**Kick-off: screw-on soap dispenser pump**

Our refill customers keep good-looking bottles for years, but the pumps on them rust, wobble or come apart. We want a hand-pressed pump for liquid soap and lotion that screws onto the bottle beside a kitchen or bathroom basin. Plan for 300,000 a year.

**It must fit**
- A 28/400 bottle neck: 27.1 to 27.6 mm over the thread, 24.7 to 25.2 mm at its root, pitch 4.23 mm, one turn, bore 15.6 mm at the least.
- A loose dip tube, 6 mm outside and 4 mm inside, which the user cuts to length and pushes in.

**Use**
- 1 to 2 mL a press, with no more than 30 N in a slow press. The head comes back up by itself.
- The outlet is at least 45 mm from the pump's axis, turns all the way round and stays where it is put.
- No more than 50 mm above the bottle's rim, and 75 mm below it without the tube.
- No more than 50 g, so that a nearly empty bottle doesn't tip.
- What the user sees above the bottle is matt black, and as hard and cold to the touch as the tap beside it.
- A bottle knocked onto its side doesn't spill.

**Loads and life**
- 100 N on the head with the outlet blocked.
- A 30 N knock down on the end of the outlet.
- A 50 N pull on the head, since people lift the bottle by it.
- Closing by hand at 1 N m.
- 10,000 presses at 5 to 40 °C, always wet.

**Cost**
The factory cost is to be €1.50 or less, assembled. Processes and suppliers are open.

## Design

## What the hand and the bottle ask

A blocked outlet turns the hand's push into pressure. With a bore of 13.4 mm, 100 N less the spring's 7.6 N gives 92.4 N / 141 mm² = 0.66 MPa, about 6.6 bar. The knock bends everything from the outlet to the stem: 30 N × 54 mm = 1.6 N m. The pull tries to open every joint between head and bottle.

## Dose against height

| Choice | Taken | Alternative, and why it loses |
|---|---|---|
| Stroke | 10 mm in a bore of about 13.3 mm: 139 mm² × 10 = 1.4 mL | 20 mm in a 9.4 mm bore gives the same dose, but adds 10 mm above the rim: 54 mm against 50 |
| Spring | In the soap, under the piston, where 75 mm of depth is free | Dry, under the head: at full stroke there is 1 mm of room for about 10 mm of closed coils, so the pump grows to 53 mm |
| Visible parts | Drawn stainless shells over plastic | Painted plastic feels warm. Zinc castings with a 1 mm wall weigh about 35 g against the shells' 20 g, and bring the pump to about 56 g |
| Valves | Glass balls on moulded seats, the outlet's under a light spring | Moulded flaps would shut in any position without a spring, but add two soft mouldings to the cost |
| Bottle thread | In a plastic liner | Rolled into the collar's sheet, it would show outside |

Dip tube, inlet ball, spring, piston, hollow stem and outlet ball lie on one axis, up to an elbow from which the spout leaves sideways.

## A piston that seals, vents and still returns

The cylinder needs draft, so it is 13.0 mm at its floor and 13.4 mm where the lower lip rests. The LDPE piston has two thin lips, each 0.15 mm larger than the bore at rest. Lower down the grip grows to 0.32 mm.

A 1.5 mm vent in the cylinder's wall lies between the lips at rest, and is shut. After 2.3 mm of travel the upper lip begins to uncover it, and air replaces the soap.

The spring has 0.9 mm wire, 9 active coils and a mean diameter of 9.1 mm: 70,000 × 0.9⁴ / (8 × 9.1³ × 9) = 0.85 N/mm. Fitted 9 mm short, it gives 7.6 N at rest and 16.1 N pressed. I estimate that the lips press on the bore with 38 N at full stroke, so the head returns up to a friction of about 0.4. At the tightest sizes that falls to 0.22 near the top, where the spring is weakest, so the lips are wiped with silicone oil.

Weight alone doesn't hold the balls in a lying bottle, and soap running outward opens them. So the outlet ball has a light spring round the pin above it, with 0.2 mm wire, 16 active coils and a mean diameter of 2.8 mm: 70,000 × 0.2⁴ / (8 × 2.8³ × 16) = 0.04 N/mm. Fitted 1 mm short, it holds the ball with 0.04 N. In a full bottle 100 mm across, lying with its outlet down, the soap pushes with 0.001 MPa × 8.4 mm² = 0.01 N. With the ball fully lifted the spring gives 0.112 N, which adds 0.112 / 8.4 × 141 = 1.9 N to the press.

## Solid stops at both ends

At the top, the stem's flange meets the retainer's sleeve. At the bottom, the stem's foot lands on the spring guide's post. The head's boss then still has 1 mm under it, and the head's rim is 1.7 mm above the collar's painted shoulder. Notches in the post keep the soap's way open.

The post also backs the stem when the head is pressed on, which I estimate at up to 250 N. Its contact area is 13.5 mm²: 18.5 MPa then, and 7.4 MPa under a 100 N hand.

## Holding the spout

The tube is 6 mm across with a 0.7 mm wall, and its outlet is 53.8 mm from the axis. It is pressed 8.5 mm into the head insert and passes through a close hole in the steel shell. The shell takes most of the knock, and the tube pins shell and insert together. At the shell the tube sees 30 × 40 / 13.9 mm³ = 86 MPa.

## A thread without an unscrewing mould

An unscrewing core makes the liner's tool dearer and slower. Instead, blades reach the thread's upper flank through four windows in the liner's top. The crest has its full depth under the windows and is eased between them, so that it strips off a plain core. Outside, 24 ribs grip the collar and carry the closing torque.

The collar turns freely on the housing, so closing it needn't drag the gasket round on the rim.

## Materials and processes

| Piece | Material | Process, and what it asks |
|---|---|---|
| Head shell, collar shell | 304 sheet, 0.46 mm, painted black | Drawn in two and three steps; rounded corners, holes pierced after drawing |
| Spout | 304 tube, painted black | Cut, bent, chamfered; straight ends |
| Housing | PP | Moulded with two side jaws, one with the vent's pin; the mouth swells as its snap groove strips |
| Head insert | PP | Moulded; side core for the spout, sleeve round the boss |
| Thread liner | PP | Moulded with blades through the windows |
| Retainer, stem | PP | Moulded with side jaws for bead and ridge |
| Spring guide | PP | Moulded, parted at its flange |
| Piston | LDPE | Moulded; gate on the hub, no parting line on the lips |
| Spring, outlet spring | 304 wire | Coiled, stress relieved; the outlet spring's last coil must be wound narrower, to grip its pin; the model still shows 2.6 mm inside throughout, on a 1.8 mm pin |
| Gasket | Closed-cell PE foam | Stamped from sheet |
| Balls, 5 and 4 mm | Glass | Bought |

PP stands up to soap and snaps together, but doesn't take glue, so every joint is a press fit, a snap or a clamp.

## Order of assembly

1. Paint the shells and the spout.
2. Press the liner into the collar.
3. Press the insert into the head shell with the side holes in line, then press in the spout and push the outlet spring onto the insert's pin.
4. Press the piston onto the stem and oil its lips.
5. Drop the inlet ball, guide and spring into the housing, then the plunger.
6. Lower the collar over the housing's mouth. The 25 mm flange passes the thread's crest.
7. Click in the retainer, which traps collar and stem.
8. Slide the gasket up the barrel.
9. Drop in the outlet ball and press on the head until it clicks.

## Check against the brief

| Target | Verdict |
|---|---|
| 28/400 neck | Met: the 15.4 mm barrel enters a 15.6 mm bore with 0.1 mm a side. The thread's crest is about 25.5 mm over half its turn and 26.45 mm between; it laps the smallest neck's thread by 0.8 and 0.3 mm a side. The largest, 27.6 mm, enters the liner's root of about 27.9 mm |
| 6 mm dip tube | Met: the socket tapers from 6 to 5.4 mm |
| 1 to 2 mL | Met: 1.4 mL swept |
| 30 N press | To be tested. The spring takes 16 N; with the lips and the outlet spring I estimate 22 N oiled and 29 N dry, which leaves little for the soap. At the tightest sizes dry lips bring it to about 34 N, a miss, so the oil must last or the lips' grip must shrink. Each 0.1 bar in the soap adds 1.4 N |
| Returns by itself | To be tested, at the tightest sizes. The dry press above assumes a friction of about 0.3, over the 0.22 allowed, so without its oil the head would stick: this too needs oil that lasts or a smaller grip |
| Outlet 45 mm out, turns and stays | Reach met, 53.8 mm; it turns without end; the lips' hold is to be tested |
| 50 mm above the rim, 75 mm below | Met: 44.4 and 63.6 mm |
| 50 g | Met: steel 3.3 cm³ × 8 + plastic 16 cm³ × 0.9 = about 41 g |
| Black, hard and cold | Black and hard met: painted steel; the paint has still to be specified as matt. Cold is to be tested, since 0.46 mm of steel over plastic warms sooner than a tap; if it fails, the sheet must thicken, for which 9 g are free |
| No spill on its side | To be tested with the spout full. The vent is shut. The inlet ball can open, but the outlet ball's spring holds with 0.04 N against the soap's 0.01 N |
| 100 N, outlet blocked | To be tested at the lips and press fits; 0.66 MPa × 28 mm² = 18 N pushes the spout outward. The post sees 7.4 MPa, and the barrel a hoop stress of 0.66 × 6.7 / 0.99 = 4.5 MPa |
| 30 N knock | To be tested at the insert's sockets. The tube sees 86 MPa, and the stem 1,614 / 80 mm³ = 20 MPa |
| 50 N pull | To be tested; I estimate that the snaps hold over 140 N once relaxed |
| No rust or wobble | Rust met: all metal is 304. Wobble is to be tested: the stem's play in the 15.5 mm sleeve, up to 0.3 mm at rest and 0.5 mm pressed, lets the outlet rock by up to about 1 and 1.8 mm |
| 1 N m closing | To be tested; I estimate that the liner slips at 1.4 N m, relaxed and at the loosest sizes |
| 10,000 presses, wet | To be tested at 5 and 40 °C. The spring sees about 580 MPa, a third of its wire's strength |
| €1.50 | Not costed: tools, pieces, painting and assembly have to be quoted at 300,000 a year. Thin shells, stock balls, glue-free joints and the plain thread core serve it; the outlet spring adds a part |

**Trade-offs**
- **Barrel:** at 15.8 mm outside it would be 0.2 mm too thick for the narrowest neck. At 15.4 mm, a bore 0.4 mm wider would leave only 0.67 mm of wall by the flange, and the whole lower body fills through it. The smaller bore keeps 0.87 mm there, but costs 0.1 mL a press and raises the pressure behind a blocked outlet by 6%.
- **Spout:** its 4.6 mm bore can dribble after use. This stays open: if thin soap drips, the tip must narrow.
- **Liner tool:** the blades shut at about 1°, so they will wear and flash before the rest of the tool.

design.py (build123d, millimetres) builds the pieces and their assembly, and ends with product, the parts list, where each made piece names the folder of its shop programs. Its other words: bodies: what moves as one, the first standing still; joins: how the copies of a body hold; joints: a tree, each at 0 in the pose drawn; holds_by: the pair that keeps a setting, or hand, or load; flexible: thin and springy; stops: copies that meet at the end of a range; springs: their two ends; order: each copy with the way it comes from, and how far; show: about six seconds of the product at work; stands: false if it is held, hung or bolted down; mounted: what a wall, door or bench holds; part_of: the larger machine; carries: the load of its use; yearly: how many are made in a year; spec: the ratings, loads, sizes and flows of such a product; turn: leaves its place by turning; tolerances: datums, sizes and fits that matter, by piece.

FILE: design.py
"""Screw-on soap pump: a two-ball piston pump in PP under a black stainless head and collar."""
from math import cos, radians, sin, sqrt, tan

from build123d import *


SHEET = 0.46  # both drawn shells
WALL, ROOT_R = 1.2, 0.4  # mouldings, and their inside corners
DRAFT = 0.6  # degrees, on moulded walls
BORE_DRAFT = 0.5  # degrees, in the cylinder: the least that the mould takes
PRESS = 0.2  # on the diameter of the press fits in PP
BEAD_RAMP = 2.2  # the lead-in of both snaps, whose catch lies at 45 degrees
PLAY, GUIDE_PLAY, LEAD_IN = 0.3, 0.3, 0.3  # loose fits, the stem in its sleeve before the housing closes it, and chamfers of ends that enter a seat
STROKE = 10  # sweeps 1.4 mL

# Head and spout
HEAD_D, HEAD_H, HEAD_Z = 27.5, 27.5, 80.5
CROWN_R, KNUCKLE_R = 35, 5.5
SPOUT_D, SPOUT_Z = 6, 99.7
SPOUT_RUN, SPOUT_R, SPOUT_ANGLE, SPOUT_TIP = 28, 32, 17, 13
SPOUT_WALL, SPOUT_ROOT = 0.7, 4  # the root lies so far from the axis
SPOUT_HOLE = 6.15  # closes on the spout once both are painted, so that the steel takes a knock

# Collar
COLLAR_D, COLLAR_H, COLLAR_Z = 32, 14.5, 54.3
NECK_D, SHOULDER_R, NECK_R = 23, 1.8, 1.5
NECK_H, COLLAR_HOLE, COLLAR_FLOAT = 14, 18.1, 0.5

# Thread liner: one unbroken turn of the 28/400 closure thread, six threads an inch, moulded wider by what the collar closes it
THREAD_T, THREAD_E, PITCH, FLANK_ANGLE, CREST = 28.1, 25.9, 4.23, 30, 1
THREAD_Z, RUN_IN_R, LINER_TOP = 1.4, 6, 2.2
WINDOWS, WINDOW_ANGLE, WINDOW_LAP = 4, 60, 0.15  # the mould has no unscrewing core, and reaches the thread through the top
EASED_D, EASED_FLATS = 26.9, 23.5  # between the windows the crest is eased to what strips off the core
CRUSH_RIBS, CRUSH, CRUSH_R, CRUSH_H = 24, 0.45, 0.6, 0.3  # ribs that grip the collar and carry the closing torque: oversize on the diameter at the mouth, radius, height

# Housing
SOCKET_D, SOCKET_H = 7.9, 14
STEP_D, STEP_H = 10, 12
RIBS, RIB_D, RIB_T, RIB_R = 6, 12.8, 1, 1
BARREL_D, BARREL_R = 15.4, 1.2  # enters the narrowest neck, 15.6 across
TUBE_D, TUBE_END, TUBE_DEPTH = 6, 5.4, 13  # taper socket for a 6 x 4 dip tube
BORE_D, WELL_D = 13, 7.6  # the bore at its floor, and the well under it
FLANGE_D, FLANGE_T, MOUTH_D, MOUTH_BORE = 25, 1.5, 17.7, 14.8  # the mouth lets the lips in untouched
VENT_D, VENT_Z = 1.5, 58  # between the piston's lips at rest
GASKET_T, GASKET_HOLE = 1.5, 15  # grips the barrel; the bottle's rim squeezes it by 0.5

# Ball valves: each seat rises from its throat
SEAT_ANGLE, LIFT, CAGE_RIBS, CAGE_RIB_T = 35, 1.8, 3, 0.8
INLET_BALL, INLET_THROAT, INLET_Z = 5, 3.4, 14.5
OUTLET_BALL, OUTLET_THROAT, OUTLET_Z = 4, 2.8, 90.5
OUTLET_SPRING_D, OUTLET_WIRE, OUTLET_COILS, OUTLET_PRELOAD = 3, 0.2, 16, 1  # 0.04 N, which keeps the outlet ball shut in a lying bottle

# Spring (7.6 N at rest, 16 N pressed) and its guide
SPRING_D, WIRE, COILS, PRELOAD = 10, 0.9, 9, 9
GUIDE_D, GUIDE_BORE, POST_D, BAR_H, NOTCH_W, NOTCH_H = 11.6, 5, 7.7, 2.5, 1.5, 2

# Piston and stem: the lips are wiped with silicone oil
PISTON_Z, PISTON_H, HUB_D, HUB_GRIP = 51, 10, 9.2, 0.3
LIP_L, LIP_ROOT, LIP_TIP, LIP_BAND, LIP_GRIP, WAIST_D = 1.5, 0.8, 0.3, 0.3, 0.075, 12.9
SEAL_LOOSER, SEAL_TIGHTER = 0.04, 0.07  # how far the diameters of cylinder and lips may stray
STEM_D, STEM_BORE, STEM_TOP, STOP_D, STOP_T = 10, 5, 96, 12.4, 1.5
FOOT_D, FOOT_H, VALVE_BORE = 7.5, 7, 6.2
RIDGE, RIDGE_Z = 0.2, 92

# Retainer: its flange stands out past the collar's neck, and keeps the head's skirt off the paint
RETAINER_D, CUP_D, SLEEVE_T, BEAD, BEAD_DROP = 23.3, 12.8, 1, 0.32, 2
BOSS_GAP = 1  # under the head's boss at full stroke, so that the head can be pressed home

# Head insert
SKIRT_H, SKIRT_BORE, BOSS_H, ELBOW_D, PORT_D, PIN_D = 19, 23.7, 7, 5.6, 4, 1.8
GATE_POST_D, GATE_ROOM = 2.2, 0.6  # the post that takes the gate, and the room for its vestige under the crown

BARREL_Z = SOCKET_H + STEP_H
FLOOR_Z = BARREL_Z + WALL
SHOULDER_Z = COLLAR_Z + COLLAR_H - SHEET
FLANGE_Z = SHOULDER_Z - LINER_TOP - FLANGE_T
MOUTH_Z = COLLAR_Z + COLLAR_H + NECK_H + COLLAR_FLOAT
STOP_Z = PISTON_Z + PISTON_H
WEB_Z = (PISTON_H - WALL) / 2
BOSS_Z = STEM_TOP - BOSS_H
SPRING_Z = FLOOR_Z + WALL
SPRING_L = PISTON_Z + WEB_Z - SPRING_Z
LINER_D, LINER_H = COLLAR_D - 2 * SHEET + CRUSH - 2 * CRUSH_H, COLLAR_H - SHEET
INSERT_D = HEAD_D - 2 * SHEET + PRESS
INSERT_TOP = HEAD_Z + HEAD_H - SHEET - GATE_ROOM - SPOUT_Z  # over the spout's axis
POST_H = STOP_Z - FOOT_H - STROKE - FLOOR_Z  # the bottom stop, which also backs the stem while the head is pressed on
CUP_FLOOR = BOSS_Z - STROKE - BOSS_GAP - MOUTH_Z  # under the retainer's flange
SLEEVE_END = STOP_Z + STOP_T - MOUTH_Z  # the top stop, under the retainer's flange


def drafted(d, length, draft=DRAFT):
    """The diameter that d reaches over a length of draft; a negative length narrows it."""
    return d + 2 * tan(radians(draft)) * length


def bore(z):
    """The housing's cylinder at a height."""
    return drafted(BORE_D, z - FLOOR_Z, BORE_DRAFT)


def shank(z):
    """The stem's diameter at a height."""
    return drafted(STEM_D, STOP_Z + STOP_T - z)


def seat_z(throat, z, d):
    """The height at which a ball seat that starts at z is d across."""
    return z + (d - throat) / 2 / tan(radians(SEAT_ANGLE))


INLET_BALL_Z = seat_z(INLET_THROAT, INLET_Z, 0) + INLET_BALL / 2 / sin(radians(SEAT_ANGLE))
OUTLET_BALL_Z = seat_z(OUTLET_THROAT, OUTLET_Z, 0) + OUTLET_BALL / 2 / sin(radians(SEAT_ANGLE))
OUTLET_SPRING_Z = OUTLET_BALL_Z + sqrt((OUTLET_BALL / 2)**2 - (OUTLET_SPRING_D / 2 - OUTLET_WIRE)**2)  # where its coil rests on the ball
OUTLET_SPRING_L = SPOUT_Z + ELBOW_D / 2 - OUTLET_SPRING_Z  # up to the elbow's end
GUIDE_END = INLET_BALL_Z + INLET_BALL / 2 + LIFT - FLOOR_Z


def turned(*rows, mode=Mode.ADD):
    """Sketches a half section through (diameter, height) rows and revolves it about z."""
    with BuildSketch(Plane.XZ) as section:
        Polygon((0, rows[0][1]), *[(d / 2, z) for d, z in rows], (0, rows[-1][1]), align=None)
    return revolve(section.sketch, Axis.Z, mode=mode)


def taper(d, start, end, way=-1):
    """Rows of a drafted round that is d across at its start, and narrows (or, with way 1, widens) to its end."""
    return (d, start), (drafted(d, way * abs(end - start)), end)


def rims(part, z):
    """The round edges at a height, from the innermost to the outermost."""
    return part.edges().filter_by(GeomType.CIRCLE).filter_by_position(Axis.Z, z - 0.01, z + 0.01).sort_by(SortBy.RADIUS)


def cage(ball, centre, wall_d):
    """Ribs that lead a ball back to its seat, and leave the soap room to pass between them."""
    with BuildSketch(Plane.XY.offset(centre - ball / 4)) as ribs, PolarLocations(ball / 2 + PLAY, CAGE_RIBS):
        Rectangle((wall_d + WALL - ball) / 2 - PLAY, CAGE_RIB_T, align=(Align.MIN, Align.CENTER))
    extrude(ribs.sketch, amount=ball / 4 + LIFT + WALL / 2, taper=DRAFT)


def dome(inset=0, swell=0):
    """The head's outer form, or the form that lies an inset within it."""
    r, h, crown = HEAD_D / 2 - inset + swell, HEAD_H - inset, CROWN_R - inset
    eaves = (r, h - crown + sqrt(crown**2 - r**2))
    with BuildPart() as form:
        with BuildSketch(Plane.XZ) as section:
            with BuildLine():
                Polyline((0, h), (0, 0), (r, 0), eaves)
                RadiusArc((0, h), eaves, crown)
            make_face()
            fillet(section.vertices().sort_by_distance(eaves)[0], KNUCKLE_R - inset)
        revolve(axis=Axis.Z)
    return form.part


def stepped(inset=0):
    """The collar's outer form, or the form that lies an inset within it."""
    skirt, neck = COLLAR_D / 2 - inset, NECK_D / 2 - inset
    shoulder, top = COLLAR_H - inset, COLLAR_H + NECK_H - inset
    corners = {(skirt, shoulder): SHOULDER_R - inset, (neck, shoulder): NECK_R + inset, (neck, top): NECK_R - inset}
    with BuildPart() as form:
        with BuildSketch(Plane.XZ) as section:
            Polygon((0, 0), (skirt, 0), *corners, (0, top), align=None)
            for corner, radius in corners.items():
                fillet(section.vertices().sort_by_distance(corner)[0], radius)
        revolve(axis=Axis.Z)
    return form.part


def make_head_shell():
    with BuildPart() as shell:
        add(dome())
        add(dome(SHEET), mode=Mode.SUBTRACT)
        with BuildSketch(Plane.YZ), Locations((0, SPOUT_Z - HEAD_Z)):
            Circle(SPOUT_HOLE / 2)
        extrude(amount=-HEAD_D, mode=Mode.SUBTRACT)
    return shell.part


def make_collar_shell():
    with BuildPart() as shell:
        add(stepped())
        add(stepped(SHEET), mode=Mode.SUBTRACT)
        Hole(COLLAR_HOLE / 2)
    return shell.part


def make_spout():
    with BuildPart() as spout:
        with BuildLine(Plane.XZ):
            run = Line((0, 0), (-SPOUT_RUN, 0))
            bend = JernArc(run @ 1, run % 1, SPOUT_R, SPOUT_ANGLE)
            Line(bend @ 1, bend @ 1 + (bend % 1) * SPOUT_TIP)
        with BuildSketch(Plane.YZ):
            Circle(SPOUT_D / 2)
            Circle(SPOUT_D / 2 - SPOUT_WALL, mode=Mode.SUBTRACT)
        sweep()
        chamfer([end.outer_wire().edge() for end in spout.faces().filter_by(GeomType.PLANE)], LEAD_IN)
    return spout.part


def bead(d, height, z, way):
    """Rows of a snap bead on a diameter, or of its groove: a sloping catch from z, and a lead-in above it (way 1) or below (-1)."""
    return (d, z), (d + 2 * height, z + way * height), (d - height, z + way * (height + BEAD_RAMP))


def spout_socket():
    """The room in the insert for the spout's root, with its lead-in, and the port from there to the elbow."""
    seat, mouth = SPOUT_D - PRESS, HEAD_D / 2 - WALL
    with BuildPart() as pin:
        turned((PORT_D, 0), (PORT_D, SPOUT_ROOT), (seat, SPOUT_ROOT), (seat, mouth), (SPOUT_HOLE, mouth + LEAD_IN), (SPOUT_HOLE, HEAD_D))
    with BuildPart() as socket:
        add(pin.part, rotation=(0, -90, 0))
        turned(*taper(ELBOW_D, STEM_TOP - SPOUT_Z, ELBOW_D / 2), mode=Mode.SUBTRACT)
    return socket.part


def make_head_insert():
    """Origin: where the spout's axis meets the pump's."""
    deck, cap, foot, seat = WALL / 2, ELBOW_D / 2, BOSS_Z - SPOUT_Z, STEM_TOP - SPOUT_Z
    socket = shank(BOSS_Z) - PRESS
    with BuildPart() as insert:
        turned((INSERT_D, deck), (INSERT_D, -SKIRT_H))  # deck and skirt
        turned(*taper(SKIRT_BORE, -deck, -SKIRT_H, 1), mode=Mode.SUBTRACT)
        chamfer([rims(insert, deck)[-1], rims(insert, -SKIRT_H)[0]], LEAD_IN)
        turned(*taper(socket + 2 * WALL, foot, 0, 1))  # boss
        fillet(rims(insert, -deck), ROOT_R)
        turned(*taper(ELBOW_D + 2 * WALL, 0, cap + WALL))  # cap over the elbow
        with BuildSketch(Plane.YZ):  # sleeve for the spout
            Circle(SPOUT_D / 2 + WALL)
        extrude(amount=-HEAD_D / 2)
        with BuildSketch(), PolarLocations(0, 2, 0, 180):  # crossed ribs take the hand's push from the dome, and prop the sleeve against it
            Rectangle(INSERT_D - WALL, RIB_T)
        extrude(amount=INSERT_TOP, taper=DRAFT)
        turned(*taper(GATE_POST_D, cap, INSERT_TOP))  # post where the ribs cross, which leads the melt down from the gate
        add(Pos(0, 0, HEAD_Z - SPOUT_Z) * dome(SHEET, PRESS / 2), mode=Mode.INTERSECT)
        turned(*taper(socket, foot, seat), *taper(ELBOW_D, seat, cap), mode=Mode.SUBTRACT)  # stem socket and elbow
        chamfer(rims(insert, foot), LEAD_IN)
        turned(*bead(shank(RIDGE_Z) - PRESS, RIDGE, RIDGE_Z - SPOUT_Z, 1), mode=Mode.SUBTRACT)  # snap groove
        add(spout_socket(), mode=Mode.SUBTRACT)
        turned(*taper(PIN_D, cap, OUTLET_BALL_Z + OUTLET_BALL / 2 + LIFT - SPOUT_Z))  # pin that stops the outlet ball
    return insert.part


def windows():
    """The room from the middle of the thread up through the liner's top."""
    inner, outer, rooms = THREAD_E / 2 - WINDOW_LAP, THREAD_T / 2 + WINDOW_LAP, []
    for k in range(WINDOWS):
        share = (k + 0.5) / WINDOWS
        floor = THREAD_Z + PITCH * share
        lean = (LINER_H - floor) * tan(radians(2 * DRAFT))
        with BuildPart() as room:
            with BuildSketch(Plane.XZ.rotated((0, 0, 360 * share - WINDOW_ANGLE / 2))):
                Polygon((inner, floor), (outer, floor), (outer + lean, LINER_H), (inner - lean, LINER_H), align=None)
            revolve(axis=Axis.Z, revolution_arc=WINDOW_ANGLE)
        rooms.append(room.part)
    return rooms


def make_thread_liner():
    crest, root, rib_top = THREAD_E / 2, THREAD_T / 2 + 2 * WINDOW_LAP, LINER_H - SHOULDER_R
    flank = CREST / 2 + (root - crest) * tan(radians(FLANK_ANGLE))
    with BuildPart() as thread:
        with BuildLine():
            Helix(PITCH, PITCH, THREAD_T / 2)
        with BuildSketch(Plane.XZ):
            Polygon((crest, -CREST / 2), (root, -flank), (root, flank), (crest, CREST / 2), align=None)
        sweep(is_frenet=True)
        with BuildSketch(Plane.XY.offset(-flank)):  # eased between the windows
            Circle(EASED_D / 2)
            Rectangle(EASED_FLATS, EASED_FLATS, rotation=45, mode=Mode.INTERSECT)
        extrude(amount=2 * PITCH, taper=DRAFT, mode=Mode.SUBTRACT)
        with Locations((root - WINDOW_LAP / 2 - RUN_IN_R, 0)):  # both ends run out into the wall
            Cylinder(RUN_IN_R, LINER_H, mode=Mode.SUBTRACT)
    with BuildPart() as rib:  # its pointed end leads it into the collar
        turned(*taper(2 * CRUSH_R, 0, rib_top - WALL), (CRUSH_R / 2, rib_top))
    with BuildPart() as liner:
        turned(*taper(LINER_D, 0, LINER_H))
        fillet(rims(liner, LINER_H)[-1], SHOULDER_R - SHEET)
        turned(*taper(THREAD_T, LINER_H - LINER_TOP, 0, 1), mode=Mode.SUBTRACT)
        fillet(rims(liner, LINER_H - LINER_TOP), ROOT_R)
        Hole(COLLAR_HOLE / 2)
        add(windows(), mode=Mode.SUBTRACT)
        with PolarLocations(LINER_D / 2 + CRUSH_H - CRUSH_R, CRUSH_RIBS):
            add(rib.part)
        with Locations((0, 0, THREAD_Z)):
            add(thread.part)
    return liner.part


def make_housing():
    top = FLANGE_Z + FLANGE_T
    with BuildPart() as housing:
        turned((BARREL_D, BARREL_Z), (BARREL_D, FLANGE_Z))  # barrel
        fillet(rims(housing, BARREL_Z)[-1], BARREL_R)
        turned(*taper(SOCKET_D, 0, SOCKET_H, 1), *taper(STEP_D, SOCKET_H, BARREL_Z, 1))  # socket and step
        fillet([*rims(housing, SOCKET_H), rims(housing, BARREL_Z)[0]], ROOT_R)
        fillet(rims(housing, 0), LEAD_IN)
        with BuildPart(mode=Mode.PRIVATE) as rib_pair:
            with BuildSketch(Plane.XY.offset(BARREL_Z)):
                Rectangle(RIB_D, RIB_T)
            extrude(amount=-STEP_H, taper=DRAFT)
            fillet(rib_pair.edges().group_by(Axis.Z)[0].filter_by(Axis.Y), RIB_R)
        with PolarLocations(0, RIBS // 2, 0, 180):
            add(rib_pair.part)
        turned((FLANGE_D, FLANGE_Z), (FLANGE_D, top), *taper(MOUTH_D, top, MOUTH_Z))  # flange and mouth
        turned(*taper(MOUTH_BORE, MOUTH_Z, top + WALL), (bore(FLANGE_Z), FLANGE_Z), (BORE_D, FLOOR_Z), mode=Mode.SUBTRACT)  # retainer's seat, funnel and cylinder
        fillet(rims(housing, FLOOR_Z)[0], ROOT_R)
        chamfer(rims(housing, MOUTH_Z)[0], LEAD_IN)
        turned(*bead(drafted(MOUTH_BORE, -BEAD_DROP), BEAD, MOUTH_Z - BEAD_DROP, -1), mode=Mode.SUBTRACT)  # snap groove
        turned(*taper(WELL_D, FLOOR_Z, seat_z(INLET_THROAT, INLET_Z, WELL_D)), (INLET_THROAT, INLET_Z), (INLET_THROAT, TUBE_DEPTH), mode=Mode.SUBTRACT)  # well and inlet seat
        turned((TUBE_D + 2 * LEAD_IN, 0), (TUBE_D, 2 * LEAD_IN), (TUBE_END, TUBE_DEPTH), mode=Mode.SUBTRACT)  # seat of the dip tube
        cage(INLET_BALL, INLET_BALL_Z, WELL_D)
        with BuildSketch(Plane.XZ), Locations((0, VENT_Z)):  # vent
            Circle(VENT_D / 2)
        extrude(amount=-FLANGE_D, mode=Mode.SUBTRACT)
    return housing.part


def make_retainer():
    """Origin: the underside of the flange. The sleeve tapers with the stem that it guides."""
    under, guide = CUP_FLOOR - WALL, STEM_D + GUIDE_PLAY
    with BuildPart() as retainer:
        turned((RETAINER_D, WALL), (RETAINER_D, 0), *taper(MOUTH_BORE + PRESS, 0, under))  # flange and plug
        chamfer([rims(retainer, WALL)[-1], rims(retainer, under)[-1]], LEAD_IN)
        turned(*bead(drafted(MOUTH_BORE + PRESS, -BEAD_DROP), BEAD, -BEAD_DROP, -1))  # snap bead
        turned(*taper(guide + 2 * SLEEVE_T, SLEEVE_END, under, 1))  # sleeve
        turned(*taper(guide, SLEEVE_END, CUP_FLOOR), *taper(CUP_D, CUP_FLOOR, WALL, 1), mode=Mode.SUBTRACT)
        fillet([rims(retainer, under)[0], rims(retainer, CUP_FLOOR)[-1]], ROOT_R)
        chamfer(rims(retainer, WALL)[0], 2 * LEAD_IN)  # leads the head's boss in
    return retainer.part


def make_stem():
    """Origin: the underside of the stop flange."""
    top, throat = STEM_TOP - STOP_Z, OUTLET_Z - STOP_Z
    with BuildPart() as stem:
        turned((STOP_D, 0), (STOP_D, STOP_T), *taper(STEM_D, STOP_T, top))  # stop flange and shank
        turned(*taper(FOOT_D, 0, -FOOT_H))  # foot, for the piston
        chamfer([rims(stem, -FOOT_H)[-1], rims(stem, top)[-1]], LEAD_IN)
        turned(*bead(shank(RIDGE_Z), RIDGE, RIDGE_Z - STOP_Z, 1))  # ridge, for the head
        turned(*taper(STEM_BORE, -FOOT_H, throat - 2 * WALL), (OUTLET_THROAT, throat - WALL), (OUTLET_THROAT, throat),
               *taper(VALVE_BORE, seat_z(OUTLET_THROAT, throat, VALVE_BORE), top, 1), mode=Mode.SUBTRACT)  # passage and outlet seat
        cage(OUTLET_BALL, OUTLET_BALL_Z - STOP_Z, VALVE_BORE)
    return stem.part


def make_piston():
    """Two springy skirts on a web, which touch only with their thin flared lips: the lower holds the pressure, the upper shuts the vent."""
    lower, upper, web = bore(PISTON_Z) + 2 * LIP_GRIP, bore(STOP_Z) + 2 * LIP_GRIP, WEB_Z + WALL
    with BuildPart() as piston:
        turned((lower, 0), (lower, LIP_BAND), (WAIST_D, LIP_L), (WAIST_D, PISTON_H - LIP_L), (upper, PISTON_H - LIP_BAND), (upper, PISTON_H))
        turned((lower - 2 * LIP_TIP, 0), *taper(WAIST_D - 2 * LIP_ROOT, LIP_L, WEB_Z), mode=Mode.SUBTRACT)
        turned((upper - 2 * LIP_TIP, PISTON_H), *taper(WAIST_D - 2 * LIP_ROOT, PISTON_H - LIP_L, web), mode=Mode.SUBTRACT)
        turned(*taper(HUB_D, PISTON_H, web, 1))  # hub
        fillet([rims(piston, WEB_Z)[0], *rims(piston, web)[:2]], ROOT_R)
        turned(*taper(FOOT_D - HUB_GRIP, PISTON_H, WEB_Z), mode=Mode.SUBTRACT)
    return piston.part


def make_spring_guide():
    """Origin: the underside of the flange."""
    with BuildPart() as guide:
        turned((GUIDE_D, 0), (GUIDE_D, WALL), *taper(POST_D, WALL, POST_H))  # flange and post
        turned(*taper(WELL_D - PLAY, 0, GUIDE_END))  # spigot, loose in the well: the spring holds the guide down
        chamfer([rims(guide, GUIDE_END)[-1], rims(guide, POST_H)[-1]], LEAD_IN)
        turned(*taper(GUIDE_BORE, POST_H, GUIDE_END), mode=Mode.SUBTRACT)
        with BuildSketch(Plane.XY.offset(POST_H)):  # notches pass the soap while the stem stands on the post
            Rectangle(GUIDE_D, NOTCH_W)
        extrude(amount=-NOTCH_H, taper=DRAFT, mode=Mode.SUBTRACT)
        with BuildSketch(Plane.XY.offset(GUIDE_END)):  # cross bar that stops the inlet ball
            Rectangle(GUIDE_BORE, RIB_T)
        extrude(amount=BAR_H, taper=DRAFT)
    return guide.part

def ring(outer, inner, height):
    with BuildPart() as part:
        with BuildSketch():
            Circle(outer / 2)
            Circle(inner / 2, mode=Mode.SUBTRACT)
        extrude(amount=height)
    return part.part


def make_spring():
    return ring(SPRING_D, SPRING_D - 2 * WIRE, SPRING_L)


def make_outlet_spring():
    return ring(OUTLET_SPRING_D, OUTLET_SPRING_D - 2 * OUTLET_WIRE, OUTLET_SPRING_L)


def make_gasket():
    return ring(FLANGE_D, GASKET_HOLE, GASKET_T)


def make_ball(d):
    with BuildPart() as ball:
        Sphere(d / 2)
    return ball.part

if __name__ == "__main__":
    assembly = Compound(children=[
        Location((0, 0, 0)) * make_housing(),  # Housing-1
        Location((0, 0, INLET_BALL_Z)) * make_ball(INLET_BALL),  # Inlet ball-1
        Location((0, 0, FLOOR_Z)) * make_spring_guide(),  # Spring guide-1
        Location((0, 0, SPRING_Z)) * make_spring(),  # Spring-1
        Location((0, 0, PISTON_Z)) * make_piston(),  # Piston-1
        Location((0, 0, STOP_Z)) * make_stem(),  # Stem-1
        Location((0, 0, OUTLET_BALL_Z)) * make_ball(OUTLET_BALL),  # Outlet ball-1
        Location((0, 0, OUTLET_SPRING_Z)) * make_outlet_spring(),  # Outlet spring-1
        Location((0, 0, FLANGE_Z - GASKET_T)) * make_gasket(),  # Gasket-1
        Location((0, 0, SHOULDER_Z - LINER_H)) * make_thread_liner(),  # Thread liner-1
        Location((0, 0, COLLAR_Z)) * make_collar_shell(),  # Collar shell-1
        Location((0, 0, MOUTH_Z)) * make_retainer(),  # Retainer-1
        Location((0, 0, SPOUT_Z)) * make_head_insert(),  # Head insert-1
        Location((0, 0, HEAD_Z)) * make_head_shell(),  # Head shell-1
        Location((-SPOUT_ROOT, 0, SPOUT_Z)) * make_spout(),  # Spout-1
    ])

TILT = radians(SPOUT_ANGLE)
NOZZLE = [-SPOUT_ROOT - SPOUT_RUN - SPOUT_R * sin(TILT) - (SPOUT_TIP - 1) * cos(TILT), 0, SPOUT_Z - SPOUT_R * (1 - cos(TILT)) - (SPOUT_TIP - 1) * sin(TILT)]
UP, DOWN, BLACK, WHITE = [0, 0, 1], [0, 0, -1], "#262826 paint", "white plastic"
product = {
    "name": "Soap dispenser pump",
    "yearly": 300000,
    "pieces": {
        "Head shell": {"folder": "head_shell", "material": "stainless steel 304", "finish": BLACK},
        "Collar shell": {"folder": "collar_shell", "material": "stainless steel 304", "finish": BLACK},
        "Spout": {"folder": "spout", "material": "stainless steel 304", "finish": BLACK},
        "Head insert": {"folder": "head_insert", "material": "PP", "finish": WHITE},
        "Thread liner": {"folder": "thread_liner", "material": "PP", "finish": WHITE},
        "Housing": {"folder": "housing", "material": "PP", "finish": WHITE},
        "Retainer": {"folder": "retainer", "material": "PP", "finish": WHITE},
        "Stem": {"folder": "stem", "material": "PP", "finish": WHITE},
        "Piston": {"folder": "piston", "material": "LDPE", "finish": WHITE, "flexible": True},
        "Spring guide": {"folder": "spring_guide", "material": "PP", "finish": WHITE},
        "Spring": {"folder": "spring", "material": "stainless steel 304", "finish": "stainless steel"},
        "Outlet spring": {"folder": "outlet_spring", "material": "stainless steel 304", "finish": "stainless steel"},
        "Gasket": {"folder": "gasket", "material": "foam", "finish": WHITE},  # closed-cell PE foam
        "Inlet ball": {"bought": "glass ball 5", "material": "glass", "finish": "clear", "grams": 0.16},
        "Outlet ball": {"bought": "glass ball 4", "material": "glass", "finish": "clear", "grams": 0.08},
    },
    "bodies": {
        "body": ["Housing-1", "Spring guide-1", "Retainer-1", "Gasket-1"],
        "collar": ["Collar shell-1", "Thread liner-1"],
        "plunger": ["Stem-1", "Piston-1", "Head insert-1", "Head shell-1", "Spout-1"],
        "inlet ball": ["Inlet ball-1"],
        "outlet ball": ["Outlet ball-1"],
    },
    "joins": [
        ["Retainer-1", "Housing-1", "press"],
        ["Retainer-1", "Housing-1", "snap"],
        ["Gasket-1", "Housing-1", "press"],  # only stretched over the barrel until the bottle clamps it
        ["Thread liner-1", "Collar shell-1", "press"],
        ["Piston-1", "Stem-1", "press"],  # the spring keeps it square on the stop flange
        ["Head insert-1", "Stem-1", "press"],
        ["Head insert-1", "Stem-1", "snap"],
        ["Head insert-1", "Head shell-1", "press"],  # and pinned by the spout
        ["Spout-1", "Head insert-1", "press"],
    ],
    "joints": [
        {"name": "head", "type": "turn-slide", "on": "body", "moves": "plunger", "at": [0, 0, STOP_Z], "axis": DOWN, "range": {"slide": [0, STROKE], "turn": [-180, 180]},
         "holds_by": ["Piston-1", "Housing-1"]},  # the head turns without end, and the lips' friction holds only that turn; the spring returns the slide
        {"name": "collar", "type": "hinge", "on": "body", "moves": "collar", "at": [0, 0, SHOULDER_Z], "axis": UP},  # turns on the housing to screw onto the bottle
        # the balls lie loose between their ribs and roll as they lift
        {"name": "inlet", "type": "slide", "on": "body", "moves": "inlet ball", "at": [0, 0, INLET_BALL_Z], "axis": UP, "range": [0, LIFT], "holds_by": "load"},
        {"name": "outlet", "type": "slide", "on": "plunger", "moves": "outlet ball", "at": [0, 0, OUTLET_BALL_Z], "axis": UP, "range": [0, LIFT], "holds_by": "load"},
    ],
    "stops": [
        {"joint": "head.slide", "at": 0, "between": ["Stem-1", "Retainer-1"]},
        {"joint": "head.slide", "at": STROKE, "between": ["Stem-1", "Spring guide-1"]},
        {"joint": "inlet", "at": 0, "between": ["Inlet ball-1", "Housing-1"]},
        {"joint": "inlet", "at": LIFT, "between": ["Inlet ball-1", "Spring guide-1"]},
        {"joint": "outlet", "at": 0, "between": ["Outlet ball-1", "Stem-1"]},
        {"joint": "outlet", "at": LIFT, "between": ["Outlet ball-1", "Head insert-1"]},
    ],
    "springs": [
        {"copy": "Spring-1", "from": ["body", [0, 0, SPRING_Z]], "to": ["plunger", [0, 0, SPRING_Z + SPRING_L]]},
        {"copy": "Outlet spring-1", "from": ["plunger", [0, 0, OUTLET_SPRING_Z + OUTLET_SPRING_L]], "to": ["outlet ball", [0, 0, OUTLET_SPRING_Z]]},
    ],
    "order": [
        {"put": ["Housing-1"]},
        {"put": ["Inlet ball-1"], "from": UP, "travel": 75},
        {"put": ["Spring guide-1"], "from": UP, "travel": 70},
        {"put": ["Spring-1"], "from": UP, "travel": 60},
        {"group": "plunger", "steps": [{"put": ["Stem-1"]}, {"put": ["Piston-1"], "from": DOWN, "travel": 15}]},
        {"put": ["@plunger"], "from": UP, "travel": 40},
        {"group": "collar", "steps": [{"put": ["Collar shell-1"]}, {"put": ["Thread liner-1"], "from": DOWN, "travel": 20}]},
        {"put": ["@collar"], "from": UP, "travel": 50},
        {"put": ["Retainer-1"], "from": UP, "travel": 40},
        {"put": ["Gasket-1"], "from": DOWN, "travel": 70},
        {"put": ["Outlet ball-1"], "from": UP, "travel": 15},
        {"group": "head", "steps": [{"put": ["Head shell-1"]}, {"put": ["Head insert-1"], "from": DOWN, "travel": 35}, {"put": ["Spout-1"], "from": [-1, 0, 0], "travel": 15}, {"put": ["Outlet spring-1"], "from": DOWN, "travel": 25}]},  # a pilot through the side hole lines up the insert
        {"put": ["@head"], "from": UP, "travel": 25},  # the stem sinks onto the guide's post, and the head clicks home
    ],
    "show": [
        {"move": {"head.slide": STROKE, "outlet": LIFT}, "seconds": 1},
        {"move": {"head.slide": 0, "outlet": 0, "inlet": LIFT}, "seconds": 1},
        {"move": {"head.turn": -60, "inlet": 0}, "seconds": 1},
        {"move": {"head.slide": STROKE, "outlet": LIFT}, "seconds": 1},
        {"move": {"head.slide": 0, "outlet": 0, "inlet": LIFT}, "seconds": 1},
        {"move": {"head.turn": 0, "inlet": 0}, "seconds": 1},
    ],
    "carries": [{"on": ["Head shell-1"], "newtons": 100}],
    "spec": {
        "size": [None, COLLAR_D, HEAD_Z + HEAD_H],
        "work": [{"drive": "head.slide", "by": "hand", "out": "head.slide", "travel": STROKE}],
        "loads": [{"in": "Housing-1", "bar": 6.6}, {"on": "Spout-1", "newtons": 30, "way": DOWN, "at": NOZZLE}],  # a hand's full force on a blocked spout; a knock on its tip
        # check valves: seated, they shut against backflow, and the outlet's spring also holds back the soap in a lying bottle
        "flows": [{"of": "liquid soap", "bar": 2, "in": [0, 0, 1], "out": NOZZLE, "open": {"inlet": LIFT, "outlet": LIFT}, "shut": {"inlet": 0, "outlet": 0}, "bore": 2.5}],
    },
    "tolerances": {  # the sealing sizes, to which the cores are tuned
        "Housing": {"features": [{"at": [bore(PISTON_Z - STROKE / 2) / 2, 0, PISTON_Z - STROKE / 2], "size": [-SEAL_TIGHTER, SEAL_LOOSER]}]},
        "Piston": {"features": [{"at": [bore(z) / 2 + LIP_GRIP, 0, band], "size": [-SEAL_LOOSER, SEAL_TIGHTER]}
                                for z, band in [(PISTON_Z, LIP_BAND / 2), (STOP_Z, PISTON_H - LIP_BAND / 2)]]},
    },
    "stands": False,
    "mounted": ["Housing-1"],  # the bottle's thread holds the liner, which clamps flange and gasket on the bottle's rim
    "part_of": "soap dispenser",
}
